**Kick-off: long-endurance survey aircraft**

Our field crews map pipelines, power lines and quarries, mostly far from any runway. They need an unmanned fixed-wing survey aircraft that takes off and lands vertically. We will build 60 a year for our own depots.

**The job**
- Stay up for 6 hours and carry up to 4 kg of payload, cruising at 80 km/h or more.
- Allow at least 4 minutes of hover per flight for take-off, landing and one aborted approach.
- Carry our standard 1.2 kg camera, looking straight down. It has four M3 holes on 108 x 72 mm. Its lens barrel is 62 mm in diameter and reaches 33 mm below the mounting plate.
- After a total loss of power it must still come down slowly, because we fly near villages.

**Limits**
- Span no more than 4 m, take-off mass no more than 35 kg.
- It travels in a van: no packed piece longer than 2.4 m. Two people should have it ready in 20 minutes.
- Flight loads of +3.8 g and -1.5 g, with a factor of 1.5 to failure.
- Touchdown at 1.5 m/s sink on rough grass without damage.
- Air temperature from -10 to +40 °C.

**Making it**
Our equipment workshop, a plastics and light-fabrication shop, will build it. It has no laminating room and nobody trained in lay-up. Tooling for the whole aircraft must stay under €50,000. Aim for €24,000 per aircraft in parts and labour, without the camera.

Please come back with a layout, the loads behind it and an honest list of what remains to be proved.

# The design

**Six hours in the air, four minutes in the hover**

I work with a take-off mass of 29.2 kg, or 286 N. With a lift-to-drag ratio of 10, cruise at 25 m/s takes 29 N, and about 1.1 kW at the shaft. Six hours of that is 6.6 kWh. Batteries at 0.2 kWh/kg would weigh 33 kg, nearly the whole 35 kg allowed, so cruise runs on petrol.

Hover is short and needs quick control, which suits electric rotors. A tail-sitter would save them, but its propeller would have to lift 286 N and this one gives 130 N at its peak. Tilting rotors would need electric power in cruise or a gearbox from the engine. So four fixed rotors lift, a 60 cc twin in the nose pulls, and the rotors park in cruise. The price is dead weight and drag.

**Lift units clear of everything else**

Each rotor gives 120 N at peak: 480 N in all, 1.68 times the weight. The 666 mm rotors stand 635 mm either side of the centre line and 590 mm ahead of and behind the middle. In plan that leaves about 65 mm to the propeller's tips.

Hover takes 72 N per rotor: 656 W of ideal power, about 1,010 W at 65% efficiency, and 2.1 N m at 4,500 rpm. The motor is rated at 2.6 N m. Peak thrust needs about 3.6 N m against 4.4. The motors drive the rotors directly.

Rotor torque alone yaws the aircraft weakly. Leaning the front pair 3° forward and the rear pair 3° aft adds 4 x sin 3° x 0.635 = 0.13 N m for each newton that both rotors of one diagonal pair gain and both of the other lose, about as much as the torque gives. By estimate the flexing booms and wing take back 0.11 of these 0.25 N m, so yaw is still to be tested, and may need more cant.

Two 10 Ah packs in series feed 100 A in hover, about 4.6 minutes with a reserve left.

**A wing that comes apart at its most loaded place**

A one-piece 3.6 m wing won't go in the van, so each panel slides onto a carbon joiner tube. The wing's 1.01 m² gives a stall at about 18 m/s with a lift coefficient of 1.4, below the 22 m/s asked.

At 3.8 g each side lifts 544 N. After relief from panel, boom and lift units, the root sees 286 N m and the centre line 326 N m. The 25 x 15 joiner has a section modulus of 1,335 mm³: 244 MPa, or 366 MPa with the factor, against 570 MPa ordered. Where the joiner ends, the 28 x 25.1 spar sees 193 N m over 763 mm³, 379 MPa with the factor.

One rear rotor at peak twists the wing by 120 x 0.652 = 78 N m. An 80 x 25 x 1 carbon box tube takes this from boom to root at 78,000 / (2 x 79 x 24) = 21 MPa. An 8 mm pin, 199 mm behind the joiner, passes it to the fuselage. The pin's slot leaves it free along the chord, because nylon and plywood grow differently with heat.

**Booms that are also heat sinks**

The booms are 30 x 27 mm 7075 tube. At the front clamp, 120 N x 539 mm gives 71 MPa. The 10 mm lead holes between the clamps treble this locally, to about 210 MPa; 7075 yields at about 500. Carbon tube would be lighter, but it costs more and conducts heat less well, and the speed controllers lie inside the tube. Each boom hangs on two split clamps and plugs in its own power leads as it goes up.

**Shells without a laminating room**

Glass and carbon sandwich would be lightest, but we can't lay it up. At 60 a year, injection moulds for shells this size would use up the tooling money. I form thin sheet over simple tools instead: 1.5 mm PET for the fuselage tub, which bears petrol, PPSU for the hot cowl, and 0.8 mm polycarbonate for wing and tail. The tub's sides have 3° of draft, a little less at the tail end.

Laser-cut plywood frames and ribs give the shells their shape. Nine spruce stringers per wing steady the skins. Decks, hatches and hardpoints have too much detail for sheet, so they are printed in nylon, no deck length over 378 mm. Metal fittings are milled, turned, cut or bent from aluminium and steel.

Polycarbonate moves much more with heat than the carbon spar. The skins are therefore bonded at 50 °C and stay taut below that. At -10 °C this costs about 2,400 MPa x 0.000065 x 60 K = 9.4 MPa.

**Petrol, batteries and a camera in one fuselage**

The moulded polyethylene tank holds 5.3 litres, 3.9 kg, near the centre of gravity. Two plywood bulkheads close its bay off from batteries and electronics, and the bay drains through the belly. Motor leads and wing connectors share its air, so its venting must be proved before release. Polyethylene swells in petrol, by an assumed 3%, so the saddles leave it room. A swollen tank is wider than its 150 mm doorway and must be drained and aired before it comes out.

The camera stands on four gel mounts of 2.5 N/mm, about 14.5 Hz with 1.2 kg, well below the propeller's 108 Hz. Its lens looks through a 70 mm opening.

**Control, wiring and the last resort**

A V-tail needs two panels instead of three. An aileron at 28 m/s needs about 0.2 N m, and the servo gives 1 N m.

Servos and autopilot have their own battery, and the autopilot a second supply from the lift packs. Power leads run through the wing roots and the booms, signal leads through holes in the frames. The fuel hose keeps to the left side, the main battery leads to the right. An outside plug disarms the lift motors, and a switch cuts the ignition.

A bought parachute rated for 30 kg sits behind the wing, with its own release cell. Its hatch is held by magnets, so the canopy can push it off.

**Building and servicing**

Frames go into the tub first, then floor, tank and bulkheads, then the decks close it. Wings and booms are built aside. In the field the wings lock with thumb screws, and each boom takes four bolts. Batteries, tank, parachute and radio each come out through a hatch.

**Against the brief**

- Span: met, 3.6 m of 4 m. Packed length: met, with 2.4 m allowed; the fuselage is 2.07 m, a wing about 1.71 m.
- Take-off mass: met on estimate, 29.2 kg of 35 kg. Without petrol but with the camera this is 25.3 kg, 4 kg above my budget of 21.3 kg, largely because of the shells.
- 4 kg and 6 hours: missed together. Both would make 32 kg, above the parachute's rating. It carries the full tank with the camera, or 4 kg with 1.1 kg of petrol. Before its release to the crews it needs a parachute rated for 35 kg, the brief's limit, and larger lift packs, as hover would drop to 4.6 x (29.2 / 32)^1.5 = 4.0 minutes. Both add weight, so fuel burn, wing and bows must be worked out again. The model still has the 30 kg parachute and the 10 Ah lift packs. The payload also needs stiffer mounts: at 3.8 g, 4 kg would press the gel ones down 15 mm, their full height.
- Six hours with the camera: to be tested; the engine may burn 0.65 kg/h; if it burns more, the tank must grow.
- Cruise speed and 4 minutes of hover: to be tested, with 4.6 minutes expected.
- Flight loads: joiner and spars pass on paper; the whole wing is to be tested both ways.
- Touchdown: to be tested. The tapered 5 mm aluminium bows should yield at about 2 m/s, a thin margin. That is on all four feet; landing on one must be worked out and may call for thicker bows.
- Temperature: to be tested. The hot-bonded skins are unproven and may slacken if sun heats them above 50 °C. How hot they get must be worked out, and the bonding temperature raised to suit.
- Descent without power: to be tested, with only 0.8 kg in hand on the parachute until the 35 kg one is in.
- Camera: met; mounts at 108 x 72 mm, and 4 mm all round its 62 mm lens.
- Ready in 20 minutes: to be tested.
- Cost and tooling: not costed. Formed sheet, cut plywood, printed nylon, bought tubes and aluminium booms serve both, but both must be priced against €24,000 and €50,000.

design.py (build123d, millimetres) builds the pieces and their assembly, and ends with product, the parts list, where each made piece names the folder of its shop programs. Its other words: bodies: what moves as one, the first standing still; joins: how the copies of a body hold; joints: a tree, each at 0 in the pose drawn; loops: pins that close a linkage; cables: drawn only; order: each copy with the way it comes from, and how far; show: about six seconds of the product at work; yearly: how many are made in a year; spec: the ratings, loads, sizes and flows of such a product; drives: what moves each axis; tools: tool points with their payload; balances: it walks, flies, swims or balances. Part 1 of 4:

FILE: design.py
"""Hybrid VTOL survey drone. The nose points to -y, so the aircraft's left is +x; y = 0 lies midway between the lift rotors."""
import math
from collections import namedtuple
from functools import cache, partial

from build123d import *


# ---------------------------------------------------------------- sizes

GLUE = 0.1  # bond line
CLEAR = {3: 3.4, 4: 4.5, 5: 5.5}  # clearance holes, ISO 273
CORE, POINT = {3: 2.5, 4: 3.3, 5: 4.2}, 0.3  # tap drills; length of a 118 degree drill point, in diameters
BUSH_GRIP, CONTACT_GRIP = 0.6, 0.04  # by which a rubber bush and a plug's sprung contacts are larger than their holes
PILOT = {2.2: 1.6, 2.9: 2.2}  # for tapping screws

# Fuselage. Rows: y, half width, half width of the flat belly, belly z, top z, z of the widest line, fullness below and above it
NOSE_Y, CONE_Y, END_Y, WAIST_Z, SEAM_Z, BELLY_Z = -485, 940, 1235, 376, 375, 250
HULL = (
    (NOSE_Y, 101, 50, BELLY_Z, 413, WAIST_Z, 4, 3),
    (-420, 101, 50, BELLY_Z, 418, WAIST_Z, 4, 3.2),
    (-300, 101, 50, BELLY_Z, 421, WAIST_Z, 4, 3.4),
    (-120, 101, 50, BELLY_Z, 422, WAIST_Z, 4, 3.4),
    (120, 101, 50, BELLY_Z, 419, WAIST_Z, 4, 3.4),
    (300, 101, 50, BELLY_Z, 418, WAIST_Z, 4, 3.2),
    (540, 94, 46, BELLY_Z, 417, WAIST_Z, 4, 3),
    (660, 84, 38, 263, 416, WAIST_Z, 3.6, 2.8),
    (800, 70, 26, 294, 416, WAIST_Z, 3.2, 2.6),
    (CONE_Y, 54, 14, 326, 416, WAIST_Z, 2.8, 2.4),
    (1060, 38, 7, 347, 416, 380, 2.4, 2.2),
    (1160, 24, 4, 361, 415, 386, 2.2, 2),
    (1215, 14, 2, 371, 411, 391, 2, 2),
    (END_Y, 6, 1, 383, 401, 392, 2, 2),
)
DRAFT = 3  # of the sides of tub and lower cowl
TUB_WALL, DECK_WALL, COVER_WALL, LAP = 1.5, 2.7, 1.4, 10
REBATE = TUB_WALL + GLUE
DECK_JOINTS, DECK_LAP = (NOSE_Y, -143, 218, 588, CONE_Y), 8  # the deck in half-lapped lengths that the printer takes

# Hatches: front and rear y, half width at each, the end that has the tongue, x and y of the screw or of each magnet
Hatch = namedtuple("Hatch", "front rear half_front half_rear tongue latch")
BATTERY_HATCH = Hatch(-455, -128, 83, 83, -1, ((0, -135),))
FUEL_HATCH = Hatch(-124, -42, 58, 50, 1, ((0, -113),))
CHUTE_HATCH = Hatch(200, 556, 74, 74, 0, tuple((side * x, y) for x, y in ((30, 209), (62, 525)) for side in (1, -1)))
RADIO_HATCH = Hatch(562, 900, 70, 44, 1, ((0, 572),))
HATCH_R, HATCH_GAP, LEDGE, HATCH_TILT = 14, 0.4, 8, 16
LATCH_DROP, LATCH_PAD, LATCH_SINK, LATCH_BLOCK, HATCH_RIB, HATCH_RIB_X = 4.5, 1.5, 3.5, 17, 9, 18
PULL_Y, VENT_Y, VENT_Z = 245, 115, 426
HARNESS_X, HARNESS_Y, HARNESS_SLOT, WEBBING = 64, -60, (14, 4), 1.2  # the parachute's front legs leave the deck over the joiner
SWITCH_Y, SWITCH_Z, SWITCH_D, SWITCH_PAD = (-204, -174), 384, 6.4, (0.2, -3.4)  # master and ignition switch; outer and inner face of their pads

# Inside the fuselage
FIREWALL, FRAME, FLOOR, FLOOR_Z, FLOOR_HALF = 9, 4, 4, 268, 78
FRAME_Y, GEAR_FRAME_Y, CHUTE_FRAME_Y, TAIL_FRAME_Y = (-464, -402, -262, -141, 55, 220), (406, 468), 558, 802  # rear faces
FLOOR_FRAMES, DRAIN_Y, DRAIN_D = (*FRAME_Y, *GEAR_FRAME_Y, CHUTE_FRAME_Y), (-50, 135), 6
FLOOR_WINDOWS, FLOOR_WINDOW_R = ((-338, 70, 96), (-45, 96, 156), (135, 96, 126), (513, 80, 60)), 20  # under batteries, tank and parachute: y, width, length
FRAME_LEG, FRAME_R, GUIDE_Z, GUIDE_D = 17, 12, (322, 336, 350), 8
DECK_Z = FLOOR_Z + FLOOR
BULKHEAD, DOOR_FRAME = 3, 6
TANK_BAY = (FRAME_Y[3] - FRAME - DOOR_FRAME, FRAME_Y[5])
DOORWAY, DOOR, DOOR_SCREW_Z, DOOR_INSERT, HOSE_X, HOSE_HOLE = (150, 138, 21), (168, 143, 4), (292, 378), 5, 88, 6
SHELF_Y, SHELF_Z = (CHUTE_FRAME_Y + BULKHEAD, CONE_Y - LAP - 2), 361
# Tank and payload lie either side of the centre of gravity, which stays between 27 and 37% of the mean chord with camera or payload aboard
PACK_Y, PACK_LONG, PACK_HIGH, PACK_WIDE = -359, 175, 65, 58
AVIONICS_PACK, AVIONICS_PACK_Y = (128, 44, 74), 359
STRAP_WIDE, STRAP, PACK_STRAP_Y = 20, 1.2, (-425, -305)
TANK, TANK_Y, TANK_R, TANK_WALL, STOPPER_AT, STOPPER_D = (148, 357, 114), sum(TANK_BAY) / 2, 15, 3, (24, -131), 24
TANK_SWELL = 1.03  # polyethylene grows so much in warm petrol; saddles and leads leave it the room
TANK_SADDLE, TANK_SADDLE_LIP, DOORWAY_PLAY, TANK_PAD = (12, 70, 16), 1.3, 0.5, (40, 20, 8)  # reach along the tank, height and width of a saddle's rim
TANK_SADDLE_HALF, TANK_SADDLE_TOP = (size * TANK_SWELL + TANK_SADDLE_LIP for size in (TANK[0] / 2, TANK[2]))
NIPPLE_Z, OVER_TANK = (DECK_Z + TANK[2] + rise for rise in (6, 9))
CHOCK = (116, 14, 9)
TRAY, TRAY_Y, TRAY_BASE, TRAY_POST = (146, 110), 280, 2, 9
POWER_BOARD, POWER_AT, POWER_HOLES = (128, 60, 2), (0, 256), (118, 50)
POWER_PLUGS = {"plus": (22, -19), "minus": (-22, -19), "sense": (-59, -8), "rear left": (39, 23), "front left": (13, 23), "front right": (-13, 23), "rear right": (-39, 23)}
TERMINAL_PINS, TERMINAL_PITCH, TERMINAL_HOLE = 5, 2.54, 1.5  # a square field of press-fit pins on the 0.1 inch grid
AVIONICS_BOARD, AVIONICS_AT, AVIONICS_HOLES = (88, 46, 1.6), (25, 311), (80, 38)
AVIONICS_PLUGS = {
    "battery": (-29, -17), "master": (-4, -18), "autopilot": (-20, 3), "kill": (37, 3), "ignition": (26, 3), "parachute": (-38, 3), "camera": (1, 3), "throttle": (14, 3),
    "right tail": (-30, 18), "left tail": (30, 18), "right wing": (-12, 18), "left wing": (12, 18),
}
WING_LOOM_X, WING_LOOM_Z = 54, OVER_TANK + 8
AUTOPILOT, AUTOPILOT_AT, PAD = (54, 39, 18), (-48, 311), 5
CAMERA_Y, CAMERA_HOLES, WINDOW_D, DAMPER = -211, (108, 72), 70, 15
CHUTE, CHUTE_Y, CHUTE_HOLES = (102, 164, 134), 465, (114, 90)
RADIO_Y, GNSS_Y = 660, 745
FILTER_AT, FILTER_D, LOOM_AT, LOOM_D, IGNITION_X, IGNITION_PITCH = (70, 387), 8, (28, 345), 14, 62, 80
ARMING_Y, ARMING_D, ARMING_DEEP, ARMING_PIN = 254, 22, 22, (16, 14)  # in the right side, behind the wing
PACK_SOCKET, PACK_PLUG_HIGH, SOCKET_X, SOCKET_Y, SOCKET_Z, SOCKET_SHELF = (13, 26, 20), 26, -82, (-384, -322), 362, 6  # clear of the tank on its way out
FUSE, FUSE_AT, FUSE_PITCH = (44, 20, 18), (-69, sum(SOCKET_Y) / 2), 54
TEE_NUT = {3: (4, 4, 10, 1), 5: (6.5, 8, 15, 1.2)}  # by thread: barrel's diameter and length, flange's diameter and thickness

# Landing gear
BOW_Y, BOW, BOW_FLAT, BOW_R, BOW_ANGLE, BOW_WIDE, BOW_FOOT = 435, 5, 22, 228, 88, 70, 20
BOW_TAPER, BOW_BREAK = 215, 0.4  # length of the taper; radius to which the cut edges are brushed
BOW_HOLES, GEAR_PAD, FOOT_R = (28, 30), (96, FRAME_Y[1] - FRAME - FRAME_Y[0] - 2 * GLUE, 9), 6  # each pad is bonded between two frames

# Flying surfaces, each in its own frame: X out along the span, Y aft from the root's leading edge, Z up from the chord plane
Panel = namedtuple("Panel", "length root tip sweep thick camber flap_from flap_to spar_y spar_z spar_d pin_y pin_z plug_y plug_z plug")
WING = Panel(1515, 345, 235, 0, 0.14, 0.04, 990, 1490, 66, 9.5, 28, 265, 9.5, 140, 12.5, (60, 12))  # NACA 4414
TAIL = Panel(460, 235, 175, 60, 0.13, 0, 8, 452, 74, 0, 12, 140, 0, 108, 0, (16, 8))  # NACA 0013
CENTRE = WING._replace(tip=WING.root)
ROOT_X, WING_Y, WING_Z, INCIDENCE = 110, -128, 404, 1.5
TAIL_Y, TAIL_Z, TAIL_ROOT, DIHEDRAL = 955, 373, 60, 35
EDGE, SKIN = 1.3, 0.8
INSIDE, SKIN_BOND = SKIN + GLUE, 0.15
TIP_ROWS = ((0, 0, 235, 0), (35, 19, 215, 1), (70, 43, 189, 2.5), (105, 72, 157, 4.5), (140, 108, 117, 7), (175, 151, 69, 10))  # out, leading edge, chord, rise
TIP_WALL, TIP_SPIGOT = 1.3, 12
RIB, END_RIB, SERVO_RIB, REAR_SPAR, HARDPOINT_RIB = 3, 6, 9, 6, 5
STRINGER, STRINGER_LONG = (4, 6), 1103  # they keep the skins from buckling between +3.8 and -1.5 g
STRINGER_SHARES = {1: (0.16, 0.33, 0.46, 0.6, 0.74), -1: (0.16, 0.33, 0.46, 0.67)}  # of the chord, on the upper and the lower skin
TORQUE_BOX, BOX_R, BOX_WALL, BOX_SPIGOT = (80, 25), 4, 1, (20, 2.5)  # it carries the boom's twist to the root
NOSE_STRIP, EDGE_STRIP, EDGE_STRIP_LONG = {WING: (8, 1446), TAIL: (4, 449)}, (1.5, 12), 980  # both skins lap on them at the leading and trailing edge
WING_RIB_X, TAIL_RIB_X = (175, 350, 690, 840, 982, 1110, 1370, 1496), (110, 330)
NOSE_HOLE_Y, HOLE_PITCH, DUCT_Y, RIB_WEB = 30, 36, (120, 160), 6
JOINER_D, JOINER_BORE, JOINER_REACH, JOINER_PLAY, TAIL_SOCKET = 25, 15, 300, 4, 46  # the thick-walled joiner carries both wings' root bending
PLUG_PLAY = 0.6  # all round a connector's nose, so that joiner, pin and bolts bear first
PIN_D, PIN_REACH, PIN_HEAD, LOCK_X, LOCK_GROOVE, LOCK_SEAT = 8, 22, (12, 2), 11, (4.4, 5.2), 13
PIN_FLOAT = 0.8  # fore and aft, of a wing's lock pin in its slot
Knob = namedtuple("Knob", "d high shank neck")  # thumb screws M4: the head, the shank and the length of its plain neck
LOCK_KNOB, HATCH_KNOB, HATCH_SCREW = Knob(7, 11, 11, 1.5), Knob(13, 20, 15, 9.5), Knob(14, 3.5, 15, 9.5)
KNOB_STEM = ((5, 0), (5, 1), (2, 3), (2, 11), (HATCH_KNOB.d / 2, 18))  # a winged head's collar, stem and flare: radius, height
KNOB_WING, KNOB_WING_Z, KNOB_FORK, FORK_ANGLE = 3, 10, 6, 60  # thickness and foot of the wings; depth and angle of the fork between them
WAVE = 0.5  # DIN 137 washers keep the knobs from shaking loose
PITOT_X, PITOT_REACH = 1462, 58
FLAP, FLAP_GAP, HINGE_GAP, HINGE_D, HINGE_DEEP, HINGE_SHARES = 55, 1.5, 2, 4, 18, (-0.42, -0.14, 0.14, 0.42)
HORN, HORN_Y, HORN_TOP = 3, (8, 28), -1
ROUTER_R = 2  # inside corners of the skins

# Servo drive: the servo turns about z, its arm points along x, the pushrod runs along y
ARM, ROD, ARM_Z, BALL = 20, 60, 14, 7
SERVO_CASE, SERVO_MID, SERVO_PITCH = (15, 36), -9, 44
SERVO_WINDOW, SERVO_WINDOW_AT = (46, 62), (11, -69)  # a servo slides out of its rib and leaves through it

# Booms and lift units
BOOM_X, BOOM_Z, BOOM_D, BOOM_WALL, BOOM_END, ROTOR_Y = 635, 370, 30, 1.5, 644, 590
CLAMP_Y, CLAMP_PITCH, CLAMP_TOP, CLAMP_WIDE, CLAMP_R, CLAMP_BLEND = (-38, 132), 50, 20, 62, 18.5, 5.5
CLAMP_LONG, CLAMP_BRIDGE, CLAMP_GAP, CLAMP_SCREWS = 26, 12, 0.4, (CLAMP_PITCH, 19)  # the gap suits drawn tube within 0.1 of its size
CLAMP_EAR = {1: 7.5, -1: 8}  # from the boom's axis to the back of the ears: upper half, cap
PILLAR_D, PILLAR_BOSS, PILLAR_HIGH, STRIP, BOOM_WASHER = 10, 17, (47, 22), (68, 14, 2), (15, 5.3, 1.2)  # pillars and rear washers
FEED_NOSE, FEED_SOCKET, FEED_Z = 12, 17, (21, 25, 36, 48)  # a boom's feeds plug in as it is bolted on; above its axis: the plug's shoulder, the socket's mouth, the plug's tip, the socket's top
CLOCK_PIN, CLOCK_HOLE = (3, 6), 3.05  # dowels set the motor mounts and clamps upright on the boom
CANT = 3  # the front rotors lean forward and the rear ones aft, so that their thrust helps their torque to yaw the aircraft
RING, RING_R, RING_TOP, RING_Y, RING_SCREW_Z, RING_THREAD = 12, 19.5, 18, (-46, 26), 12, 6.5
PINCH_Z, LUG_HALF, LUG_LOW, SLIT = -23, 8, -28, 3
SADDLE, SADDLE_LONG, SADDLE_Y, SADDLE_LOW = 2.5, RING_Y[1] - RING_Y[0] + RING, sum(RING_Y) / 2, -6
MOTOR_D, MOTOR_HIGH, MOTOR_PCD, ROTOR_PCD, ROTOR_HUB, ROTOR_PLATE = 88, 27, 36, 23, 10, 2.5
ESC_Y, ESC_LONG, LEAD_HOLE = 500, 80, 10
CAP_D, CAP_LONG, CAP_SPIGOT, CAP_HOLLOW, PLUG_HIGH = 32, 28, 14, 18, 10
CAP_FIT, CAP_RING, CAP_GROOVE = 26.6, (22, 2.5), (3.4, -7, 22.6)  # O-ring 22 x 2.5, greased and squeezed 12% in the boom; width, middle and diameter of its groove
ROTOR_ANGLES = (9, -22, 0, 9)  # front left, front right, rear left, rear right
ROTOR_BLADE = (  # radius, chord, pitch angle, thickness, rake toward the trailing edge
    (8, 26, 0, 8, 0), (28, 29, 7, 7, 0), (50, 43, 17, 6, 0), (80, 58, 19, 5, 0), (115, 60, 16, 4.5, 0),
    (180, 53, 12, 3.6, 0), (250, 41, 9, 2.8, 0), (300, 32, 7, 2.2, 0), (314, 28, 7, 2, 0.5), (333, 4, 7, 1.2, 10),
)

# Engine, propeller and cowl
THRUST_Z, HUB_Y, COWL_Y, KNEE_Y = 331, -733, -727, -695
CYLINDER_Y, ENGINE_BACK, ENGINE_HOLES = (62, 88), 128, (60, 76)  # aft of the hub: left and right cylinder
FIN, FIN_X, FIN_PITCH, HEAD_X, PLUG_X = 62, 56, 6.5, 88, 106
PORT_X, PORT_Z, PORT_PITCH, FLANGE, GASKET = 43, 32, 32, (26, 44, 3), 0.5
PIPE_D, PIPE_WALL, PIPE_RISE, PIPE_R, PIPE_ANGLE, PIPE_END = 19, 1, 42, 45, 47, 32
ISOLATOR_D, ISOLATOR, ISOLATOR_HOLE, SNUBBER, STANDOFF_D, STANDOFF_THREAD = 20, 8.5, 12, 1.5, 14, 14
STANDOFF = NOSE_Y - ISOLATOR - SNUBBER - HUB_Y - ENGINE_BACK
THROTTLE_X, THROTTLE_Y, BRACKET_PITCH = -6, -523, 40
CARB_LONG, CARB_SCREWS, PLUG_POST = 36, ((10.5, 12), (-10.5, -12)), (9, 16)
PROP_PCD, BACKPLATE, PROP_HUB, PROP_WASHER, SPINNER_SEAT = 29, 4, 20, 4, 84
PROP_BLADE = ((10, 32, 0, 17, 0), (32, 30, 18, 15, 0), (60, 34, 30, 11, 0), (100, 40, 25, 8, 0), (150, 40, 19, 6, 0), (200, 33, 15, 4.5, 0), (240, 24, 12, 3.2, 0), (259, 18, 11, 2.4, 0), (267, 7, 11, 1.4, 0))
SPINNER = ((32, BACKPLATE), (31, 24), (25, 55), (15, 83), (6, 98))
COWL = (
    (COWL_Y, 43, 2, 288, 374, THRUST_Z, 2, 2),
    (-715, 53, 6, 279, 381, THRUST_Z, 2.1, 2.1),
    (KNEE_Y, 62, 17, 273, 388, THRUST_Z, 2.4, 2.3),
    (-650, 75, 32, 264, 397, 341, 2.9, 2.4),
    (-600, 89, 41, 257, 404, 351, 3.3, 2.5),
    (-540, 98, 47, 251, 410, 364, 3.7, 2.8),
    HULL[0],
)
COWL_LIP = (3, 2)  # the rim turns in behind the spinner: its length, and how far it narrows in each millimetre
COWL_WALL, COWL_GAP, COWL_RING, COWL_SCREWS = 1.5, 0.4, 14, ((0, 0.06), (-1, 0.42))  # screws by edge of the section and share along it
COWL_SCATTER = 0.16  # by which the formed wall may come out thicker under a screw's head
CROWN_SEAM, CROWN_SEAM_Y = (1, 0.4), -632  # width and depth of the seam along the crown, and where it runs out
TAB_Y, TAB, TAB_R, TAB_ARC, TAB_SCREW_ARC, TAB_SINK = -715, (3, 7), 64, 18, 5.5, COWL_WALL + 0.2  # thickness and width; outer radius; degrees in all and down to the screw
OUTLET_D, OUTLETS = 24, ((21, -518), (21, -550))  # for the cooling air
FIN_GAP, FIN_WAKE, LEAD_SLOT = 4, 9, 54  # the engine rocks 4 on its mounts; the air leaves behind the fins
PIPE_HOLE, PIPE_HOLE_BEVEL, PIPE_HOLE_R = (28, 46), (9, 19), 3.5  # an exhaust's flange passes through it
INTAKE_HALF, INTAKE_Y, NEEDLE_HOLE, NEEDLE_AT = 29, (-710, -705, -686), (10, 15), (-81, -568)

WING_AT = Pos(ROOT_X, WING_Y, WING_Z) * Rot(-INCIDENCE, 0, 0)
TAIL_AT = Pos(0, TAIL_Y, TAIL_Z) * Rot(0, -DIHEDRAL, 0) * Pos(TAIL_ROOT, 0, 0)
ENGINE_AT = Pos(0, HUB_Y, THRUST_Z)
PROP_AT = ENGINE_AT * Rot(90, 0, 0)
THROTTLE_AT = Plane((THROTTLE_X, THROTTLE_Y, THRUST_Z), (0, 0, -1), (-1, 0, 0)).location
DRIVE_AT = Plane((HORN / 2 - ARM_Z, -ROD, 0), (0, 0, -1), (1, 0, 0)).location  # in a flap's hinge frame

ON_FLOOR = (Align.CENTER, Align.CENTER, Align.MIN)
HANGING = (Align.CENTER, Align.CENTER, Align.MAX)
CUT, KEEP = Mode.SUBTRACT, Mode.INTERSECT


# ---------------------------------------------------------------- lines and lofts


def slab(x0, x1, y0, y1, z0, z1):
    return Solid.make_box(abs(x1 - x0), abs(y1 - y0), abs(z1 - z0), Plane((min(x0, x1), min(y0, y1), min(z0, z1))))


def peg(d, a, b):
    """A cylinder from point a to point b."""
    return Solid.make_cylinder(d / 2, (Vector(b) - Vector(a)).length, Plane(Vector(a), z_dir=Vector(b) - Vector(a)))


def seat(point, way):
    return Plane(Vector(point), z_dir=Vector(way)).location


def at(place, *point):
    return (place * Pos(*point)).position


def flip(v):
    return Vector(-v.X, v.Y, v.Z)


def station(y):
    """The plane across the fuselage at y, seen from the nose; it extrudes forward."""
    return Plane.XZ.offset(-y)


def grid(size):
    return [(a * size[0] / 2, b * size[1] / 2) for a in (1, -1) for b in (1, -1)]


def square_on(pcd):
    return grid((pcd / math.sqrt(2),) * 2)


def faired(rows, y):
    """The row at y, on curves that pass through the given rows and never overshoot them."""
    k = max(0, min(sum(r[0] <= y for r in rows) - 1, len(rows) - 2))
    rate = lambda j, i: (rows[j + 1][i] - rows[j][i]) / (rows[j + 1][0] - rows[j][0])

    def slope(j, i):
        a, b = rate(max(j - 1, 0), i), rate(min(j, len(rows) - 2), i)
        return 2 * a * b / (a + b) if a * b > 0 else 0

    h = rows[k + 1][0] - rows[k][0]
    t = (y - rows[k][0]) / h
    return (y, *((1 + 2 * t) * (1 - t) ** 2 * rows[k][i] + t * (1 - t) ** 2 * h * slope(k, i) + t * t * (3 - 2 * t) * rows[k + 1][i] + t * t * (t - 1) * h * slope(k + 1, i) for i in range(1, len(rows[0]))))


def spline(points, tangents=None):
    return Edge.make_spline([Vector(p) for p in points], tangents, parameters=list(range(len(points))), scale=False)


def lines(*points):
    return [Edge.make_line(a, b) for a, b in zip(points, points[1:])]


def quarter(wide, high, n, lean, count=10):
    """A quarter of a superellipse from (wide, 0) to (0, high)."""
    points = []
    for k in range(count + 1):
        c, s = math.cos(math.pi / 2 * k / count), math.sin(math.pi / 2 * k / count)
        r = (abs(c) ** n + s ** n) ** (-1 / n)
        points.append(((wide - lean * r * s) * r * c, high * r * s))
    return points


def hull_edges(rows, y, wall=0):
    """The outline at y, wall inside the skin: crown, right side, belly, left side."""
    _, half, flat, belly, top, mid, below, above = faired(rows, y)
    inset = [wall * math.hypot(1, a - b) for a, b in zip(faired(rows, y + 0.5), faired(rows, y - 0.5))]
    half, belly, top = half - inset[1], belly + inset[3], top - inset[4]
    lean = (mid - belly) * math.tan(math.radians(DRAFT)) * min(below - 2, 1)
    side = [(flat + u, mid - v) for u, v in quarter(half - flat, mid - belly, below, lean)]
    crown = [(u, y, mid + v) for u, v in quarter(half, top - mid, above, 0)]
    other = [(-u, y, v) for u, _, v in crown[::-1]]
    step = math.pi / 20
    up, down, out = Vector(0, 0, top - mid) * step, Vector(0, 0, belly - mid) * step, Vector(half - flat - lean, 0, 0) * step
    return [
        spline(crown + other[1:], [up, -up]),
        spline([(-u, y, v) for u, v in side], [down + Vector(lean * step, 0, 0), out]),
        *lines((-flat, y, belly), (flat, y, belly)),
        spline([(u, y, v) for u, v in side[::-1]], [out, Vector(lean * step, 0, 0) - down]),
    ]


@cache
def hull(y0, y1, wall=0, step=35, rows=HULL):
    """The solid body between two stations, wall inside the skin."""
    count = max(round((y1 - y0) / step), 3)
    return Solid.make_loft([Wire(hull_edges(rows, y0 + (y1 - y0) * k / count, wall)) for k in range(count + 1)])


def hull_face(y, wall):
    """The section at y as a flat pattern: x across, y up."""
    return station(y).location.inverse() * Face(Wire(hull_edges(HULL, y, wall)))


def side_seat(y, z, wall=0):
    """The point of the left side at height z, its z axis pointing out of the skin."""
    crown, *_, flank = hull_edges(HULL, y, wall)
    side, low, high = (flank, 0, 1) if z < WAIST_Z else (crown, 0, 0.5)
    for _ in range(20):
        mid = (low + high) / 2
        low, high = (mid, high) if (side @ mid).Z < z else (low, mid)
    return seat(side @ low, Vector(0, 1, 0).cross(side % low))


def chord(panel, x):
    """Leading edge and chord at x."""
    return panel.sweep * x / panel.length, panel.root + (panel.tip - panel.root) * x / panel.length


def ordinate(panel, s, length, side):
    """Height of the upper (1) or lower (-1) surface at the share s of a chord, by the NACA four-digit rule."""
    half = 5 * panel.thick * (0.2969 * math.sqrt(s) - 0.126 * s - 0.3516 * s ** 2 + 0.2843 * s ** 3 - 0.1036 * s ** 4)
    camber = panel.camber * ((0.8 * s - s * s) / 0.16 if s < 0.4 else (0.2 + 0.8 * s - s * s) / 0.36)
    return (camber + side * half) * length + side * EDGE * s


def surface(panel, x, y, side):
    nose, length = chord(panel, x)
    return ordinate(panel, (y - nose) / length, length, side)


def mean_line(panel, x, y):
    return (surface(panel, x, y, 1) + surface(panel, x, y, -1)) / 2


def foil_side(panel, x, side, wall=0, end=1, shape=None, count=16):
    """One surface at x from the leading edge to the share end of the chord, wall inside the skin."""
    nose, length = shape or chord(panel, x)
    end = min(end, 1 - wall / length)
    points = [(x, nose + wall, 0)]
    for k in range(1, count + 1):
        s = end * (k / count) ** 2
        z = ordinate(panel, s, length, side)
        tilt = math.atan((ordinate(panel, s * 1.001, length, side) - z) / (s * 0.001 * length))
        points.append((x, nose + s * length + side * wall * math.sin(tilt), z - side * wall * math.cos(tilt)))
    return spline(points, [Vector(0, 0, points[1][2]), Vector(points[-1]) - Vector(points[-2])])


def foil(panel, x, wall=0, end=1, shape=None):
    upper, lower = (foil_side(panel, x, side, wall, end, shape) for side in (1, -1))
    return Wire([upper, *lines(upper @ 1, lower @ 1), lower])


@cache
def foil_body(panel, x0, x1, wall=0, end=1):
    return Solid.make_loft([foil(panel, x, wall, end) for x in (x0, x1)], ruled=True)


def tip_body(start, stop, wall=0, count=8):
    rows = [faired(TIP_ROWS, start + (stop - start) * k / count) for k in range(count + 1)]
    return Solid.make_loft([Pos(0, 0, rise) * foil(WING, x, wall, 0.9 if wall else 1, shape) for x, *shape, rise in rows])


def blade(rows, hand, count=18):
    """A twisted blade along +x that pulls toward +z; hand 1 turns anticlockwise seen from there."""
    sections, first, last = [], rows[0][0], rows[-1][0]
    for k in range(count + 1):
        radius, width, pitch, thick, rake = faired(rows, first + (last - first) * (1 - (1 - k / count) ** 1.4))
        turn = Pos(radius, 0, 0) * Rot(hand * pitch, 0, 0)
        back, face = (spline([at(turn, 0, hand * (width * (0.46 - s) - rake), side * ((thick - 0.6) * 1.3 * math.sqrt(s) * (1 - s) + 0.3)) for s in (0, 0.04, 0.16, 0.36, 0.64, 1)]) for side in (1, -1))
        sections.append(Wire([back, *lines(back @ 1, face @ 1), face, *lines(face @ 0, back @ 0)]))
    return Solid.make_loft(sections)


def mirrored(part):
    """The piece of the other hand."""
    with BuildPart() as other:
        mirror(part, about=Plane.YZ)
    return other.part


# ---------------------------------------------------------------- fuselage

*SWITCH_AT, ARMING_AT = (seat(flip(p.position), flip(Plane(p).z_dir)) for p in (*(side_seat(y, SWITCH_Z) for y in SWITCH_Y), side_seat(ARMING_Y, GUIDE_Z[2])))
BOW_BOLTS = [(x, side * BOW_Y + y) for side in (-1, 1) for x, y in grid(BOW_HOLES)]


@cache
def make_tub():
    """The lower fuselage, from the firewall to the tail cone."""
    with BuildPart() as tub:
        add(hull(NOSE_Y, CONE_Y - GLUE))
        add(hull(NOSE_Y - 1, CONE_Y + 1, TUB_WALL), mode=CUT)
        add(slab(-150, 150, NOSE_Y - 5, CONE_Y + 5, SEAM_Z - GLUE, 500), mode=CUT)
        with BuildSketch(Plane.XY.offset(BELLY_Z - 1)):
            with Locations((0, CAMERA_Y)):
                Circle(WINDOW_D / 2)  # camera window
            with Locations(*BOW_BOLTS):
                Circle(CLEAR[5] / 2)
            with Locations(*[(0, y) for y in DRAIN_Y]):
                Circle(DRAIN_D / 2)  # the tank's bay drains here, and breathes from here to the harness slots
        extrude(amount=TUB_WALL + 2, mode=CUT)
        add(ARMING_AT * peg(ARMING_D, (0, 0, 2), (0, 0, -4)), mode=CUT)
    return tub.part


def crest(y, x=0):
    """Height of the top at y and x, on the fuselage or on the wing where that stands higher."""
    on_wing = at(WING_AT, 0, y - WING_Y, surface(WING, 0, y - WING_Y, 1)).Z if 0 < y - WING_Y < WING.root else 0
    _, half, _, _, top, mid, _, above = faired(HULL, y)
    return max(mid + (top - mid) * (1 - abs(x / half) ** above) ** (1 / above), on_wing)


def hatch_prism(hatch, inset):
    with BuildPart() as prism:
        with BuildSketch(Plane.XY.offset(SEAM_Z + 5)) as plan:
            Polygon((-hatch.half_front, hatch.front), (hatch.half_front, hatch.front), (hatch.half_rear, hatch.rear), (-hatch.half_rear, hatch.rear), align=None)
            fillet(plan.vertices(), HATCH_R)
            if inset:
                offset(amount=-inset)
        extrude(amount=80)
    return prism.part


def latches(hatch):
    """Where a hatch bears on the deck: one screw, or four magnets that the parachute pushes apart."""
    return [(x, y, crest(y, x * 1.1) - LATCH_DROP) for x, y in hatch.latch]


def stub(wall=0, end=1, inset=GLUE):
    """The wing's section carried across the fuselage."""
    return WING_AT * foil_body(CENTRE, inset - 2 * ROOT_X, -inset, wall, end)


def with_seats(shell, k, hatch, under, opening):
    """Cuts a hatch's ledge, opening and latch seats into length k of the deck; under is the body that the hatch lies on."""
    spots = [spot for spot in latches(hatch) if DECK_JOINTS[k] < spot[1] < DECK_JOINTS[k + 1]]
    half, deep = LATCH_BLOCK / 2, LATCH_SINK + 8 if hatch.tongue else 5
    with BuildPart() as seated:
        add(shell)
        if opening:
            add(opening, mode=CUT)
        for x, y, z in spots:
            add(under & slab(x - half, x + half, y - half, y + half, z - deep, z + 10))
        add(hatch_prism(hatch, 0) - under, mode=CUT)
        for spot in spots:
            with Locations(spot):
                Cylinder(6.5, 15, align=ON_FLOOR, mode=CUT)
                if hatch.tongue:
                    Cylinder(3.5, LATCH_SINK, align=HANGING, mode=CUT)
                    Cylinder(2.5, deep, align=HANGING, mode=CUT)
                else:
                    Cylinder(3.05, 3, align=HANGING, mode=CUT)
    return seated.part


def deck_blank(k):
    """Length k of the upper fuselage, still solid, the body under its outer layer, and its hollow. Lips lap inside the tub and under the next length."""
    y0, y1 = DECK_JOINTS[k:k + 2]
    front, rear = y0 - DECK_LAP * (k == 1), y1 + DECK_LAP * (k in (1, 2))
    under = hull(front - 2, rear + 2, REBATE)
    with BuildPart() as blank:
        add(hull(front, rear))
        add(slab(-150, 150, front - 5, rear + 5, 200, SEAM_Z - LAP), mode=CUT)
        outside = slab(-160, 160, y0 - 5 * (front == y0), y1 + 5 * (rear == y1), SEAM_Z, 510)
        add(slab(-150, 150, front - 1, rear + 1, SEAM_Z - LAP - 1, 500) - outside - under, mode=CUT)
    return blank.part, under, hull(front - 1, rear + 1, DECK_WALL)


def deck(k, *hatches):
    """A length of the deck, with a rebate at the end that lies toward the wing."""
    blank, under, hollow = deck_blank(k)
    joint = DECK_JOINTS[max(k, 1)]
    with BuildPart() as shell:
        add(blank)
        add(hollow, mode=CUT)
        add(hull(joint - DECK_LAP - GLUE, joint + DECK_LAP + GLUE, TUB_WALL), mode=CUT)
    part = shell.part
    for hatch in hatches:
        part = with_seats(part, k, hatch, under, hatch_prism(hatch, LEDGE))
    return part


@cache
def make_front_deck():
    with BuildPart() as front:
        add(deck(0, BATTERY_HATCH))
        for place in SWITCH_AT:
            add(place * peg(17, *[(0, 0, z) for z in SWITCH_PAD]))
            add(place * peg(SWITCH_D, (0, 0, 2), (0, 0, -6)), mode=CUT)
    return front.part


@cache
def make_middle_deck():
    return deck(2, CHUTE_HATCH, RADIO_HATCH)


@cache
def make_rear_deck():
    return deck(3, RADIO_HATCH)


SLEEVE, PIN_HOLE = {WING: JOINER_D + 0.1, TAIL: TAIL.spar_d + 0.2}, PIN_D + 0.1  # cut to size after printing


def pin_slot():
    """Holds a wing's lock pin in height only: along the chord, the nylon stub grows more with heat than the plywood root rib."""
    with BuildPart() as slot:
        with BuildSketch(Plane.YZ):
            with Locations((WING.pin_y, WING.pin_z)):
                SlotCenterToCenter(2 * PIN_FLOAT, PIN_HOLE)
        extrude(amount=-PIN_REACH - 4)
    return slot.part


def root_fittings(panel, reach):
    """The bosses in a root stub and the holes in them, in the panel's frame: spar sleeve, lock pin, lock screw, socket."""
    way = 1 if panel is WING else -1
    along = lambda d, x0, x1, y, z: peg(d, (x0, y, z), (x1, y, z))
    up = lambda d, z0, z1: peg(d, (-LOCK_X, panel.pin_y, panel.pin_z + way * z0), (-LOCK_X, panel.pin_y, panel.pin_z + way * z1))
    bore = JOINER_D if panel is WING else panel.spar_d
    wide, high = (size + 2 * GLUE for size in panel.plug)
    z = panel.plug_z
    bosses = [along(bore + 6, -reach, -3, panel.spar_y, panel.spar_z), along(PIN_D + 6, -PIN_REACH - 3, -3, panel.pin_y, panel.pin_z), up(10, 0, LOCK_SEAT)]
    holes = [
        along(SLEEVE[panel], -reach - 1 if panel is WING else -TAIL_SOCKET - 0.5, 1, panel.spar_y, panel.spar_z),
        pin_slot() if panel is WING else along(PIN_HOLE, -PIN_REACH - 4, 1, panel.pin_y, panel.pin_z),
        Solid.make_cone(bore / 2 + 1, bore / 2, 1, Plane((0, panel.spar_y, panel.spar_z), z_dir=(-1, 0, 0))),
        up(5, 0, LOCK_SEAT + 3),
        up(11, LOCK_SEAT, LOCK_SEAT + 4),
        slab(-END_RIB - 1, 1, panel.plug_y - wide / 2, panel.plug_y + wide / 2, z - high / 2, z + high / 2),
    ]
    return bosses, holes


def both_sides(place, shapes):
    return [s for shape in shapes for s in (place * shape, (place * shape).mirror(Plane.YZ))]


CHANNEL_SLOPE = math.degrees(math.atan(crest(CHUTE_HATCH.front, HARNESS_X - 0.5) - crest(CHUTE_HATCH.front, HARNESS_X + 0.5)))
CHANNEL_AT = Pos(HARNESS_X, CHUTE_HATCH.front, crest(CHUTE_HATCH.front, HARNESS_X)) * Rot(0, CHANNEL_SLOPE, 0)  # the harness runs under the chute hatch's edge here


@cache
def make_centre_section():
    """Deck and wing stub in one, with the joiner sleeve and the wing locks. It roofs the tank's bay, which only the fuel hatch opens."""
    blank, under, hollow = deck_blank(1)
    bosses, holes = root_fittings(WING, ROOT_X + 1)
    wide, long = (size / 2 for size in HARNESS_SLOT)
    fillet_rows = ((ROOT_X - 1, 30, 28, 7, 2), (ROOT_X - 8, 28, 31, 12, -1), (ROOT_X - 15, 26, 37, 17, -4), (ROOT_X - 24, 24, 42, 18, -5))  # x, centre aft of the leading edge, half length, half height, centre z
    fairing = Solid.make_loft([Wire([Edge.make_ellipse(long, high, Plane((x, WING_Y + y, WING_Z + z), (0, 1, 0), (1, 0, 0)))]) for x, y, long, high, z in fillet_rows])
    with BuildPart() as centre:
        add(blank)
        add(both_sides(Pos(), [fairing]))
        add(stub())
        add(hollow, mode=CUT)
        add(stub(DECK_WALL, 0.82, END_RIB + GLUE), mode=CUT)
        add(both_sides(WING_AT, bosses[1:]))
        add(WING_AT * peg(JOINER_D + 6, (-3, WING.spar_y, WING.spar_z), (3 - 2 * ROOT_X, WING.spar_y, WING.spar_z)))
        add(both_sides(CHANNEL_AT, [slab(-wide - 2, wide + 2, -LEDGE - 2, FRAME_Y[5] - CHUTE_HATCH.front - 1, -DECK_WALL - 2, 0.4 - DECK_WALL)]))
        add(both_sides(CHANNEL_AT, [slab(-wide, wide, -LEDGE, 40, -DECK_WALL - 0.4, 2)]), mode=CUT)
        add(both_sides(Pos(HARNESS_X, HARNESS_Y, crest(HARNESS_Y)), [slab(-wide, wide, -long, long, -DECK_WALL - 2, 2)]), mode=CUT)
        add(peg(12, (0, VENT_Y, VENT_Z - 10), (0, VENT_Y, VENT_Z)))
        add(peg(5 + GLUE, (0, VENT_Y, VENT_Z - 11), (0, VENT_Y, VENT_Z + 3)), mode=CUT)
        for hole in holes:
            add(both_sides(WING_AT, [hole]), mode=CUT)
    sleeve = slab(-80, 80, WING_Y + WING.spar_y - JOINER_D / 2 - 4, 0, 0, WING_Z + 15)
    part = with_seats(centre.part, 1, FUEL_HATCH, under + stub(REBATE, 0.9), hatch_prism(FUEL_HATCH, LEDGE) - sleeve)
    for hatch in (BATTERY_HATCH, CHUTE_HATCH):
        part = with_seats(part, 1, hatch, under, None)
    return part


@cache
def make_tail_cone():
    """The end of the fuselage with both tail stubs; its spigot laps inside tub and deck."""
    bosses, holes = root_fittings(TAIL, TAIL_ROOT + 4)
    with BuildPart() as cone:
        add(hull(CONE_Y, END_Y, 0, 18))
        add(both_sides(TAIL_AT, [foil_body(TAIL, 20 - TAIL_ROOT, -GLUE)]))
        add(both_sides(TAIL_AT, [foil_body(TAIL, 10 - TAIL_ROOT, -GLUE) & slab(-TAIL_ROOT, 21 - TAIL_ROOT, 190, 240, -20, 20)]))
        add(hull(CONE_Y + 2, END_Y - 12, COVER_WALL, 18), mode=CUT)
        add(both_sides(TAIL_AT, [foil_body(TAIL, 18 - TAIL_ROOT, -END_RIB - GLUE, COVER_WALL, 0.82)]), mode=CUT)
        add(hull(CONE_Y - LAP, CONE_Y, REBATE) & slab(-80, 80, CONE_Y - 20, CONE_Y + 1, 300, SEAM_Z - LAP - 0.5))
        add(hull(CONE_Y - LAP, CONE_Y, DECK_WALL + GLUE) & slab(-44, 44, CONE_Y - 20, CONE_Y + 1, SEAM_Z, 500))
        add(hull(CONE_Y - LAP - 1, CONE_Y + 3, DECK_WALL + COVER_WALL), mode=CUT)
        for boss in bosses:
            add(both_sides(TAIL_AT, [boss]))
        for hole in holes:
            add(both_sides(TAIL_AT, [hole]), mode=CUT)
    return cone.part


def cover(hatch):
    """A hatch: the skin inside its outline, ribs and latch bosses. A screwed one has a tongue that hooks under the ledge."""
    span = hatch.front - 3, hatch.rear + 3
    outer, inner = hull(*span), hull(*span, COVER_WALL)
    if hatch is FUEL_HATCH:
        outer, inner = outer + stub(), inner + stub(COVER_WALL, 0.9)
    with BuildPart() as lid:
        add(outer & hatch_prism(hatch, HATCH_GAP) & slab(-100, 100, *span, SEAM_Z + 10, 500))
        add(inner, mode=CUT)
        if hatch is not FUEL_HATCH:
            for x in (HATCH_RIB_X, -HATCH_RIB_X):
                add(outer & slab(x - COVER_WALL / 2, x + COVER_WALL / 2, hatch.front + 4 * LEDGE, hatch.rear - 4 * LEDGE, crest((hatch.front + hatch.rear) / 2) - HATCH_RIB, 500))
        if hatch.tongue:
            along = lambda u: (hatch.rear if hatch.tongue > 0 else hatch.front) - hatch.tongue * u
            toe, heel, top = min(crest(along(-3)), crest(along(LEDGE))) - DECK_WALL - 0.3, LEDGE + 1.5, crest(along(LEDGE + 3)) - 0.8
            low = toe - heel * math.tan(math.radians(HATCH_TILT))
            with BuildSketch(Plane.YZ):
                Polygon(*[(along(u), z) for u, z in ((-3, toe), (0, toe), (heel, low), (heel, top), (heel + 3, top), (heel + 3, low - 3), (heel, low - 3), (-3, toe - 2))][::-hatch.tongue], align=None)
            extrude(amount=8, both=True)
            with Locations(*latches(hatch)):
                Cylinder(5, LATCH_DROP + LATCH_PAD, align=ON_FLOOR)
                Cylinder(2.5, 10, align=ON_FLOOR, mode=CUT)
        else:
            for x, y, z in latches(hatch):
                add(hull(*span, COVER_WALL / 2) & peg(10, (x, y, z), (x, y, z + 10)))
                add(peg(6.1, (x, y, z), (x, y, z + 3)), mode=CUT)
            with Locations((0, PULL_Y, crest(PULL_Y) + LATCH_PAD)):
                Cylinder(5, HATCH_KNOB.shank, align=HANGING)
                Cylinder(2.5, HATCH_KNOB.shank, align=HANGING, mode=CUT)
    return lid.part


@cache
def make_battery_hatch():
    return cover(BATTERY_HATCH)


@cache
def make_fuel_hatch():
    return cover(FUEL_HATCH)


@cache
def make_chute_hatch():
    return cover(CHUTE_HATCH)


@cache
def make_radio_hatch():
    return cover(RADIO_HATCH)


def thumb_screw(size, stem=None):
    """A plain head is knurled. On a hatch, the thread is run through an insert in the hatch, which keeps the screw captive on its neck."""
    r = size.d / 2
    with BuildPart() as knob:
        with BuildSketch(Plane.XZ):
            Polygon((0, -size.shank), (1.5, -size.shank), (2, 0.5 - size.shank), (2, -0.5 - size.neck), (1.5, -size.neck), (1.5, 0), *(stem or [(r, 0)]), (r, size.high - 0.8), (r - 0.8, size.high), (0, size.high), align=None)
        revolve(axis=Axis.Z)
    return knob.part


@cache
def make_lock_knob():
    return thumb_screw(LOCK_KNOB)


@cache
def make_hatch_knob():
    """A wing screw: two forked wings on a slim stem."""
    half = 2 * KNOB_FORK * math.tan(math.radians(FORK_ANGLE / 2))
    with BuildPart() as knob:
        add(thumb_screw(HATCH_KNOB, KNOB_STEM))
        with BuildSketch(Plane.XY.offset(KNOB_WING_Z)):
            Circle(HATCH_KNOB.d)
            Rectangle(3 * HATCH_KNOB.d, KNOB_WING, mode=CUT)
        extrude(amount=HATCH_KNOB.high, mode=CUT)
        with BuildSketch(Plane.XZ):
            with Locations((0, HATCH_KNOB.high)):
                Polygon((0, -KNOB_FORK), (half, KNOB_FORK), (-half, KNOB_FORK), align=None)
        extrude(amount=KNOB_WING, both=True, mode=CUT)
    return knob.part


@cache
def make_hatch_screw():
    return thumb_screw(HATCH_SCREW)


ENGINE_BOLTS = [(x, THRUST_Z + z) for x, z in grid(ENGINE_HOLES)]
BRACKET_SCREWS = [(THROTTLE_X + 10, THRUST_Z + side * BRACKET_PITCH / 2) for side in (1, -1)]
IGNITION_SCREWS = [(IGNITION_X, THRUST_Z + side * IGNITION_PITCH / 2) for side in (1, -1)]
FUSE_SCREWS = [(FUSE_AT[0], FUSE_AT[1] + side * FUSE_PITCH / 2) for side in (1, -1)]
FLOOR_NUTS = [(x, middle + y) for middle, holes in ((CHUTE_Y, CHUTE_HOLES), (CAMERA_Y, CAMERA_HOLES)) for x, y in grid(holes)] + FUSE_SCREWS
DOOR_SCREWS = [(side * DOOR[0] / 2, z) for z in DOOR_SCREW_Z for side in (1, -1)]


def full_section(y):
    """All that lies inside tub and deck at y."""
    with BuildSketch() as section:
        add(hull_face(y, REBATE))
        with Locations((0, SEAM_Z - LAP - 0.5)):
            Rectangle(300, 100, align=(Align.CENTER, Align.MIN), mode=CUT)
        add(hull_face(y, DECK_WALL + GLUE))
    return section.sketch


@cache
def make_firewall():
    with BuildPart() as wall:
        with BuildSketch():
            add(full_section(NOSE_Y))
            for spots, d in ((ENGINE_BOLTS, ISOLATOR_HOLE), (BRACKET_SCREWS + IGNITION_SCREWS, PILOT[2.9]), ([FILTER_AT], FILTER_D + 0.5), ([LOOM_AT], LOOM_D)):
                with Locations(*spots):
                    Circle(d / 2, mode=CUT)
        extrude(amount=FIREWALL)
    return wall.part


def frame_half(y):
    """Half the width between a frame's legs."""
    return round(faired(HULL, y)[1]) - FRAME_LEG


def guide_x(y, z):
    return (side_seat(y, z, REBATE).position.X + frame_half(y)) / 2

def frame(y):
    """An open-topped frame whose rear face stands at y; the floor lies on its bottom bar, the loom runs through its legs."""
    low = max(FLOOR_Z, round(faired(HULL, y)[3]) + FRAME_LEG)
    with BuildPart() as former:
        with BuildSketch():
            add(hull_face(y, REBATE))
            with Locations((0, SHELF_Z if y > SHELF_Y[0] else SEAM_Z - LAP - 1)):
                Rectangle(300, 100, align=(Align.CENTER, Align.MIN), mode=CUT)
            with Locations((0, low)):
                RectangleRounded(2 * frame_half(y), 200, FRAME_R if low == FLOOR_Z else 2.5 * FRAME_R, align=(Align.CENTER, Align.MIN), mode=CUT)
            if low == FLOOR_Z:
                with Locations(*[(side * guide_x(y, z), z) for side in (1, -1) for z in GUIDE_Z]):
                    Circle(GUIDE_D / 2, mode=CUT)
        extrude(amount=FRAME)
    return former.part


@cache
def make_main_frame():
    """The tub has one section from the firewall to the tank's end."""
    return frame(FRAME_Y[3])


@cache
def make_gear_frame(number):
    return frame(GEAR_FRAME_Y[number - 1])


@cache
def make_chute_frame():
    return frame(CHUTE_FRAME_Y)


@cache
def make_tail_frame():
    return frame(TAIL_FRAME_Y)


def bulkhead(y, thick, frame_y, openings):
    """A wall from floor to deck, bonded to the frame at frame_y; its section is that at y. The leads are sealed in its holes with polysulphide."""
    guides = [(side, z) for side in (1, -1) for z in GUIDE_Z[:2]] + [(-1, GUIDE_Z[2])] * (frame_y < ARMING_Y)
    lip = side_seat(y, SEAM_Z - LAP - 1, DECK_WALL + GLUE).position.X
    with BuildPart() as wall:
        with BuildSketch():
            add(full_section(y))
            Rectangle(300, 2 * DECK_Z, mode=CUT)
            with Locations(*[(side * (lip + LAP), SEAM_Z - LAP - 0.5) for side in (1, -1)]):
                Rectangle(2 * LAP, 100, align=(Align.CENTER, Align.MIN), mode=CUT)
            with Locations(*[(side * guide_x(frame_y, z), z) for side, z in guides]):
                Circle(GUIDE_D / 2, mode=CUT)
            add(openings, mode=CUT)
        extrude(amount=thick)
    return wall.part


@cache
def make_front_bulkhead():
    with BuildSketch() as openings:
        with Locations((0, DECK_Z)):
            RectangleRounded(DOORWAY[0], 2 * DOORWAY[1], DOORWAY[2])
        with Locations((0, DECK_Z + TANK_SADDLE_TOP - TANK_SADDLE[1] / 2)):
            RectangleRounded(2 * (TANK_SADDLE_HALF + DOORWAY_PLAY), TANK_SADDLE[1] + 2 * DOORWAY_PLAY, DOORWAY_PLAY)  # the door's saddle passes here
        with Locations((HOSE_X, NIPPLE_Z)):
            Circle(HOSE_HOLE / 2)
        with Locations(*DOOR_SCREWS):
            Circle(DOOR_INSERT / 2)
    return bulkhead(TANK_BAY[0], DOOR_FRAME, FRAME_Y[3], openings.sketch)


@cache
def make_rear_bulkhead():
    """Parts the tank from the boards."""
    with BuildSketch() as openings:
        with Locations(*[(x, OVER_TANK) for name, (x, _) in POWER_PLUGS.items() if name.endswith(("left", "right"))]):
            Circle(GUIDE_D / 2)
        with Locations((WING_LOOM_X, WING_LOOM_Z), (-WING_LOOM_X, WING_LOOM_Z)):
            Circle(2.5)
    return bulkhead(TANK_BAY[1] + BULKHEAD, BULKHEAD, FRAME_Y[5], openings.sketch)


@cache
def make_chute_bulkhead():
    """Ends the tail's torsion box, props the deck between two hatches, and takes the harness's rear leg."""
    with BuildSketch() as openings:
        with Locations((0, GUIDE_Z[0] - 10)):
            SlotOverall(90, 40)
        with Locations((0, GUIDE_Z[2])):
            SlotOverall(*HARNESS_SLOT)
    return bulkhead(SHELF_Y[0], BULKHEAD, CHUTE_FRAME_Y, openings.sketch)


@cache
def make_tank_door():
    """Parts the tank from the lift batteries. With it, the stopper, the camera's mounts and the batteries out, the tank slides forward and tilts out by the battery hatch."""
    with BuildPart() as door:
        with BuildSketch():
            with Locations((0, DECK_Z)):
                RectangleRounded(DOOR[0], 2 * DOOR[1], 30)
            Rectangle(300, 2 * DECK_Z, mode=CUT)
            with Locations(*DOOR_SCREWS):
                Circle(6)
                Circle(CLEAR[3] / 2, mode=CUT)
        extrude(amount=DOOR[2])
    return door.part


@cache
def make_socket_shelf():
    """Bonded to the right wall and two frames; the lift batteries plug into it from above."""
    wall = side_seat(SOCKET_Y[0], SOCKET_Z - SOCKET_SHELF, REBATE).position.X
    with BuildPart() as shelf:
        with BuildSketch():
            with Locations((-wall, FRAME_Y[1] + GLUE)):
                Rectangle(wall + SOCKET_X + PACK_SOCKET[0] / 2, FRAME_Y[2] - FRAME - FRAME_Y[1] - 2 * GLUE, align=Align.MIN)
            with Locations(*[(SOCKET_X, y) for y in SOCKET_Y]):
                Rectangle(*(size + 2 * GLUE for size in PACK_SOCKET[:2]), mode=CUT)
        extrude(amount=SOCKET_SHELF)
    return shelf.part


@cache
def make_floor():
    """Halved into the frames; from the nose it carries lift batteries, camera, tank, boards, avionics battery and parachute."""
    front, waist, rear = NOSE_Y + FIREWALL, GEAR_FRAME_Y[0] + 12, CHUTE_FRAME_Y + 8
    with BuildPart() as floor:
        with BuildSketch():
            Polygon((-FLOOR_HALF, front), (FLOOR_HALF, front), (FLOOR_HALF, waist), (FLOOR_HALF - 7, rear), (7 - FLOOR_HALF, rear), (-FLOOR_HALF, waist), align=None)
            with Locations(*[(side * (frame_half(y) - FRAME_R + 20), y - FRAME / 2) for y in FLOOR_FRAMES for side in (1, -1)]):
                Rectangle(40, FRAME + 2 * GLUE, mode=CUT)
            straps = [*((PACK_WIDE, y) for y in PACK_STRAP_Y), (AVIONICS_PACK[0] / 2, AVIONICS_PACK_Y)]
            with Locations(*[(side * (half + STRAP / 2), y) for half, y in straps for side in (1, -1)]):
                SlotCenterToCenter(STRAP_WIDE + 1, FLOOR, rotation=90, mode=CUT)
            for y, wide, long in FLOOR_WINDOWS:
                with Locations((0, y)):
                    RectangleRounded(wide, long, FLOOR_WINDOW_R, mode=CUT)
            with Locations(*FLOOR_NUTS):
                Circle(TEE_NUT[3][0] / 2, mode=CUT)
            with Locations((0, CAMERA_Y)):
                Circle(WINDOW_D / 2, mode=CUT)
        extrude(amount=FLOOR)
    return floor.part


@cache
def make_chock():
    """Stops the lift batteries from sliding along the floor."""
    with BuildPart() as chock:
        with BuildSketch():
            RectangleRounded(*CHOCK[:2], 3)
        extrude(amount=CHOCK[2])
    return chock.part


@cache
def make_shelf():
    """Bonded to both sides of the tub under the radio hatch, it closes the rear fuselage to a torsion box."""
    stations = [SHELF_Y[0] + (SHELF_Y[1] - SHELF_Y[0]) * k / 10 for k in range(11)]
    edge = [(side_seat(y, SHELF_Z, REBATE + GLUE).position.X, y) for y in stations]
    with BuildPart() as shelf:
        with BuildSketch():
            with BuildLine():
                Spline(*edge)
                Spline(*[(-x, y) for x, y in edge])
                for x, y in (edge[0], edge[-1]):
                    Line((-x, y), (x, y))
            make_face()
            with Locations((50, RADIO_Y + 35), (-50, RADIO_Y + 35)):
                Circle(10, mode=CUT)
        extrude(amount=RIB)
    return shelf.part


@cache
def make_gear_pad():
    with BuildPart() as pad:
        with BuildSketch():
            Rectangle(*GEAR_PAD[:2])
            with Locations(*grid(BOW_HOLES)):
                Circle(TEE_NUT[5][0] / 2, mode=CUT)
        extrude(amount=GEAR_PAD[2])
    return pad.part


BOW_AXIS = Axis((BOW_FLAT, 0, BELLY_Z - BOW_R), (0, 1, 0))
BOW_LEG = (BELLY_Z - BOW_R + (BOW_R - BOW) * math.cos(math.radians(BOW_ANGLE))) / math.sin(math.radians(BOW_ANGLE))


def bow_half_width(x):
    """The width falls with the bending moment, so that the whole leaf is stressed alike."""
    return (BOW_WIDE + (BOW_FOOT - BOW_WIDE) * min((x - BOW_FLAT) / BOW_TAPER, 1)) / 2


def bow_station(angle):
    """The middle of the leaf, that far round the left leg's arc; Z points along it."""
    return Pos(BOW_AXIS.position) * Rot(0, angle, 0) * Pos(0, 0, BOW_R - BOW / 2) * Plane.YZ.location


def bow_section(angle):
    with BuildSketch(Plane(bow_station(angle))) as section:
        RectangleRounded(2 * bow_half_width(bow_station(angle).position.X), BOW, BOW_BREAK)
    return section.sketch.face()


@cache
def make_bow():
    taper = math.degrees(math.asin(BOW_TAPER / (BOW_R - BOW / 2)))
    with BuildPart() as leg:
        Box(BOW_FOOT, BOW, BOW_LEG, align=ON_FLOOR)
        fillet(leg.edges().filter_by(Axis.Y).group_by(Axis.Z)[-1], FOOT_R)
        fillet(leg.edges().filter_by_position(Axis.Z, 1, BOW_LEG + 1), BOW_BREAK)
    with BuildPart() as bow:
        extrude(bow_section(0), amount=-BOW_FLAT)
        loft([bow_section(taper * k / 12) for k in range(13)])
        revolve(bow_section(taper), BOW_AXIS, BOW_ANGLE - taper)
        add(bow_station(BOW_ANGLE) * leg.part)
        mirror(about=Plane.YZ)
        with Locations(*[(x, y, BELLY_Z) for x, y in grid(BOW_HOLES)]):
            Hole(CLEAR[5] / 2, BOW + 1)
    return bow.part


def tank_body(wall, swell=1):
    wide, long, high = (size * swell for size in TANK)
    box = slab(wall - wide / 2, wide / 2 - wall, wall - long / 2, long / 2 - wall, wall, high - wall)
    return box.fillet(TANK_R - wall, box.edges())


@cache
def make_tank():
    """5.3 litres of petrol, six hours' worth. Stopper, hose and pickup lift out by the fuel hatch, ahead of the joiner."""
    with BuildPart() as tank:
        add(tank_body(0))
        add(tank_body(TANK_WALL), mode=CUT)
        with Locations((*STOPPER_AT, TANK[2])):
            Hole(STOPPER_D / 2, TANK_WALL + 1)
    return tank.part


@cache
def make_tank_saddle():
    """Cups the top and sides of one end of the swollen tank; in the tank's frame."""
    (reach, high, rim), half, top = TANK_SADDLE, TANK_SADDLE_HALF, TANK_SADDLE_TOP
    with BuildPart() as saddle:
        with BuildSketch(station(TANK_BAY[1] - TANK_Y)):
            with Locations((0, top)):
                Rectangle(2 * half, high, align=(Align.CENTER, Align.MAX))
            RectangleRounded(2 * (half - rim), 2 * (top - rim), 5, mode=CUT)
        extrude(amount=TANK_BAY[1] - TANK_Y - TANK[1] / 2 + reach)
        add(tank_body(0, TANK_SWELL), mode=CUT)
    return saddle.part


@cache
def make_tank_pad():
    """Squeezed between the tank's end and its wall: by an eighth when the tank is new, by four fifths when it has swollen."""
    with BuildPart() as pad:
        with BuildSketch():
            RectangleRounded(*TANK_PAD[:2], 4)
        extrude(amount=TANK_PAD[2])
    return pad.part


BOARD_POSTS = [(centre[0] + x, centre[1] + y) for centre, holes in ((POWER_AT, POWER_HOLES), (AVIONICS_AT, AVIONICS_HOLES)) for x, y in grid(holes)]


@cache
def make_tray():
    """Carries both boards and the autopilot; its rear wall stops the avionics battery."""
    with BuildPart() as tray:
        with BuildSketch():
            with Locations((0, TRAY_Y)):
                RectangleRounded(*TRAY, 5)
            with Locations(POWER_AT, AVIONICS_AT):
                RectangleRounded(38, 26, 5, mode=CUT)
        extrude(amount=TRAY_BASE)
        add(slab(-AVIONICS_PACK[0] / 2, AVIONICS_PACK[0] / 2, TRAY_Y + TRAY[1] / 2 - 0.5, AVIONICS_PACK_Y - AVIONICS_PACK[1] / 2, 0, TRAY_POST))
        with Locations(*BOARD_POSTS):
            Cylinder(3.3, TRAY_POST, align=ON_FLOOR)
            Cylinder(PILOT[2.9] / 2, TRAY_POST, align=ON_FLOOR, mode=CUT)
    return tray.part


def board(size, holes):
    with BuildPart() as pcb:
        with BuildSketch():
            Rectangle(*size[:2])
            with Locations(*grid(holes)):
                Circle(1.6, mode=CUT)
        extrude(amount=size[2])
    return pcb.part


@cache
def make_power_board():
    with BuildPart() as pcb:
        add(board(POWER_BOARD, POWER_HOLES))
        with Locations(POWER_PLUGS["plus"], POWER_PLUGS["minus"]):
            with GridLocations(TERMINAL_PITCH, TERMINAL_PITCH, TERMINAL_PINS, TERMINAL_PINS):
                Hole(TERMINAL_HOLE / 2)
    return pcb.part


@cache
def make_avionics_board():
    return board(AVIONICS_BOARD, AVIONICS_HOLES)


@cache
def make_damping_pad():
    with BuildPart() as pad:
        with BuildSketch():
            RectangleRounded(AUTOPILOT[0] - 4, AUTOPILOT[1] - 4, 4)
            SlotOverall(30, 14, mode=CUT)
        extrude(amount=PAD)
    return pad.part


# ---------------------------------------------------------------- wing and tail


def hinge_frame(panel):
    """The middle of a flap's hinge line, X along that line."""
    x = (panel.flap_from + panel.flap_to) / 2
    skew = math.atan((panel.sweep + panel.tip - panel.root) / panel.length)
    y = sum(chord(panel, x)) - FLAP / math.cos(skew)
    return Pos(x, y, mean_line(panel, x, y)) * Rot(0, 0, math.degrees(skew))


def hinge_height(panel, x, y, side):
    """Height of a surface over the hinge line, at x and y of the hinge frame."""
    p = at(hinge_frame(panel), x, y, 0)
    return surface(panel, p.X, p.Y, side) - p.Z


def flap_length(panel):
    return panel.flap_to - panel.flap_from - 2 * FLAP_GAP


def hinge_stations(panel):
    return [round(share * flap_length(panel)) for share in HINGE_SHARES]


PILLAR_AT = [Pos(BOOM_X + side * CLAMP_PITCH / 2, y, BOOM_Z + CLAMP_TOP) for y in CLAMP_Y for side in (1, -1)]
HARDPOINT_X = BOOM_X - ROOT_X
BOX_LONG = HARDPOINT_X - (CLAMP_PITCH + HARDPOINT_RIB) / 2 - 0.5
FEED_Y = [round(at(WING_AT, 0, y, -15).Y) for y in DUCT_Y]
FEED_AT = [Pos(BOOM_X, y, BOOM_Z) for y in FEED_Y]


def skin_holes(panel, side):
    """Round holes of a skin, as place and diameter: the hardpoint's bosses through both, the feed plugs through the lower."""
    if panel is TAIL:
        return []
    pillars = [at(WING_AT.inverse() * place, 0, 0, PILLAR_HIGH[k // 2] * (side > 0)) for k, place in enumerate(PILLAR_AT)]
    return [((p.X, p.Y), PILLAR_BOSS + 1) for p in pillars] + [((HARDPOINT_X, y), FEED_NOSE + 2) for y in DUCT_Y if side < 0]


def skin_openings(panel, side, pitot=False):
    """All that is routed out of a skin, seen from above."""
    flat = Pos(0, 0, -hinge_frame(panel).position.Z) * hinge_frame(panel)
    with BuildSketch() as openings:
        with Locations(flat * Pos(0, -0.5)):
            RectangleRounded(panel.flap_to - panel.flap_from, FLAP + 15, ROUTER_R, align=(Align.CENTER, Align.MIN))
        if side < 0:
            with Locations(flat * Pos(*SERVO_WINDOW_AT)):
                RectangleRounded(*SERVO_WINDOW, 5)
        for spot, d in skin_holes(panel, side):
            with Locations(spot):
                Circle(d / 2)
        if pitot:
            with Locations((PITOT_X, 0)):
                Circle(3)
    return openings.sketch
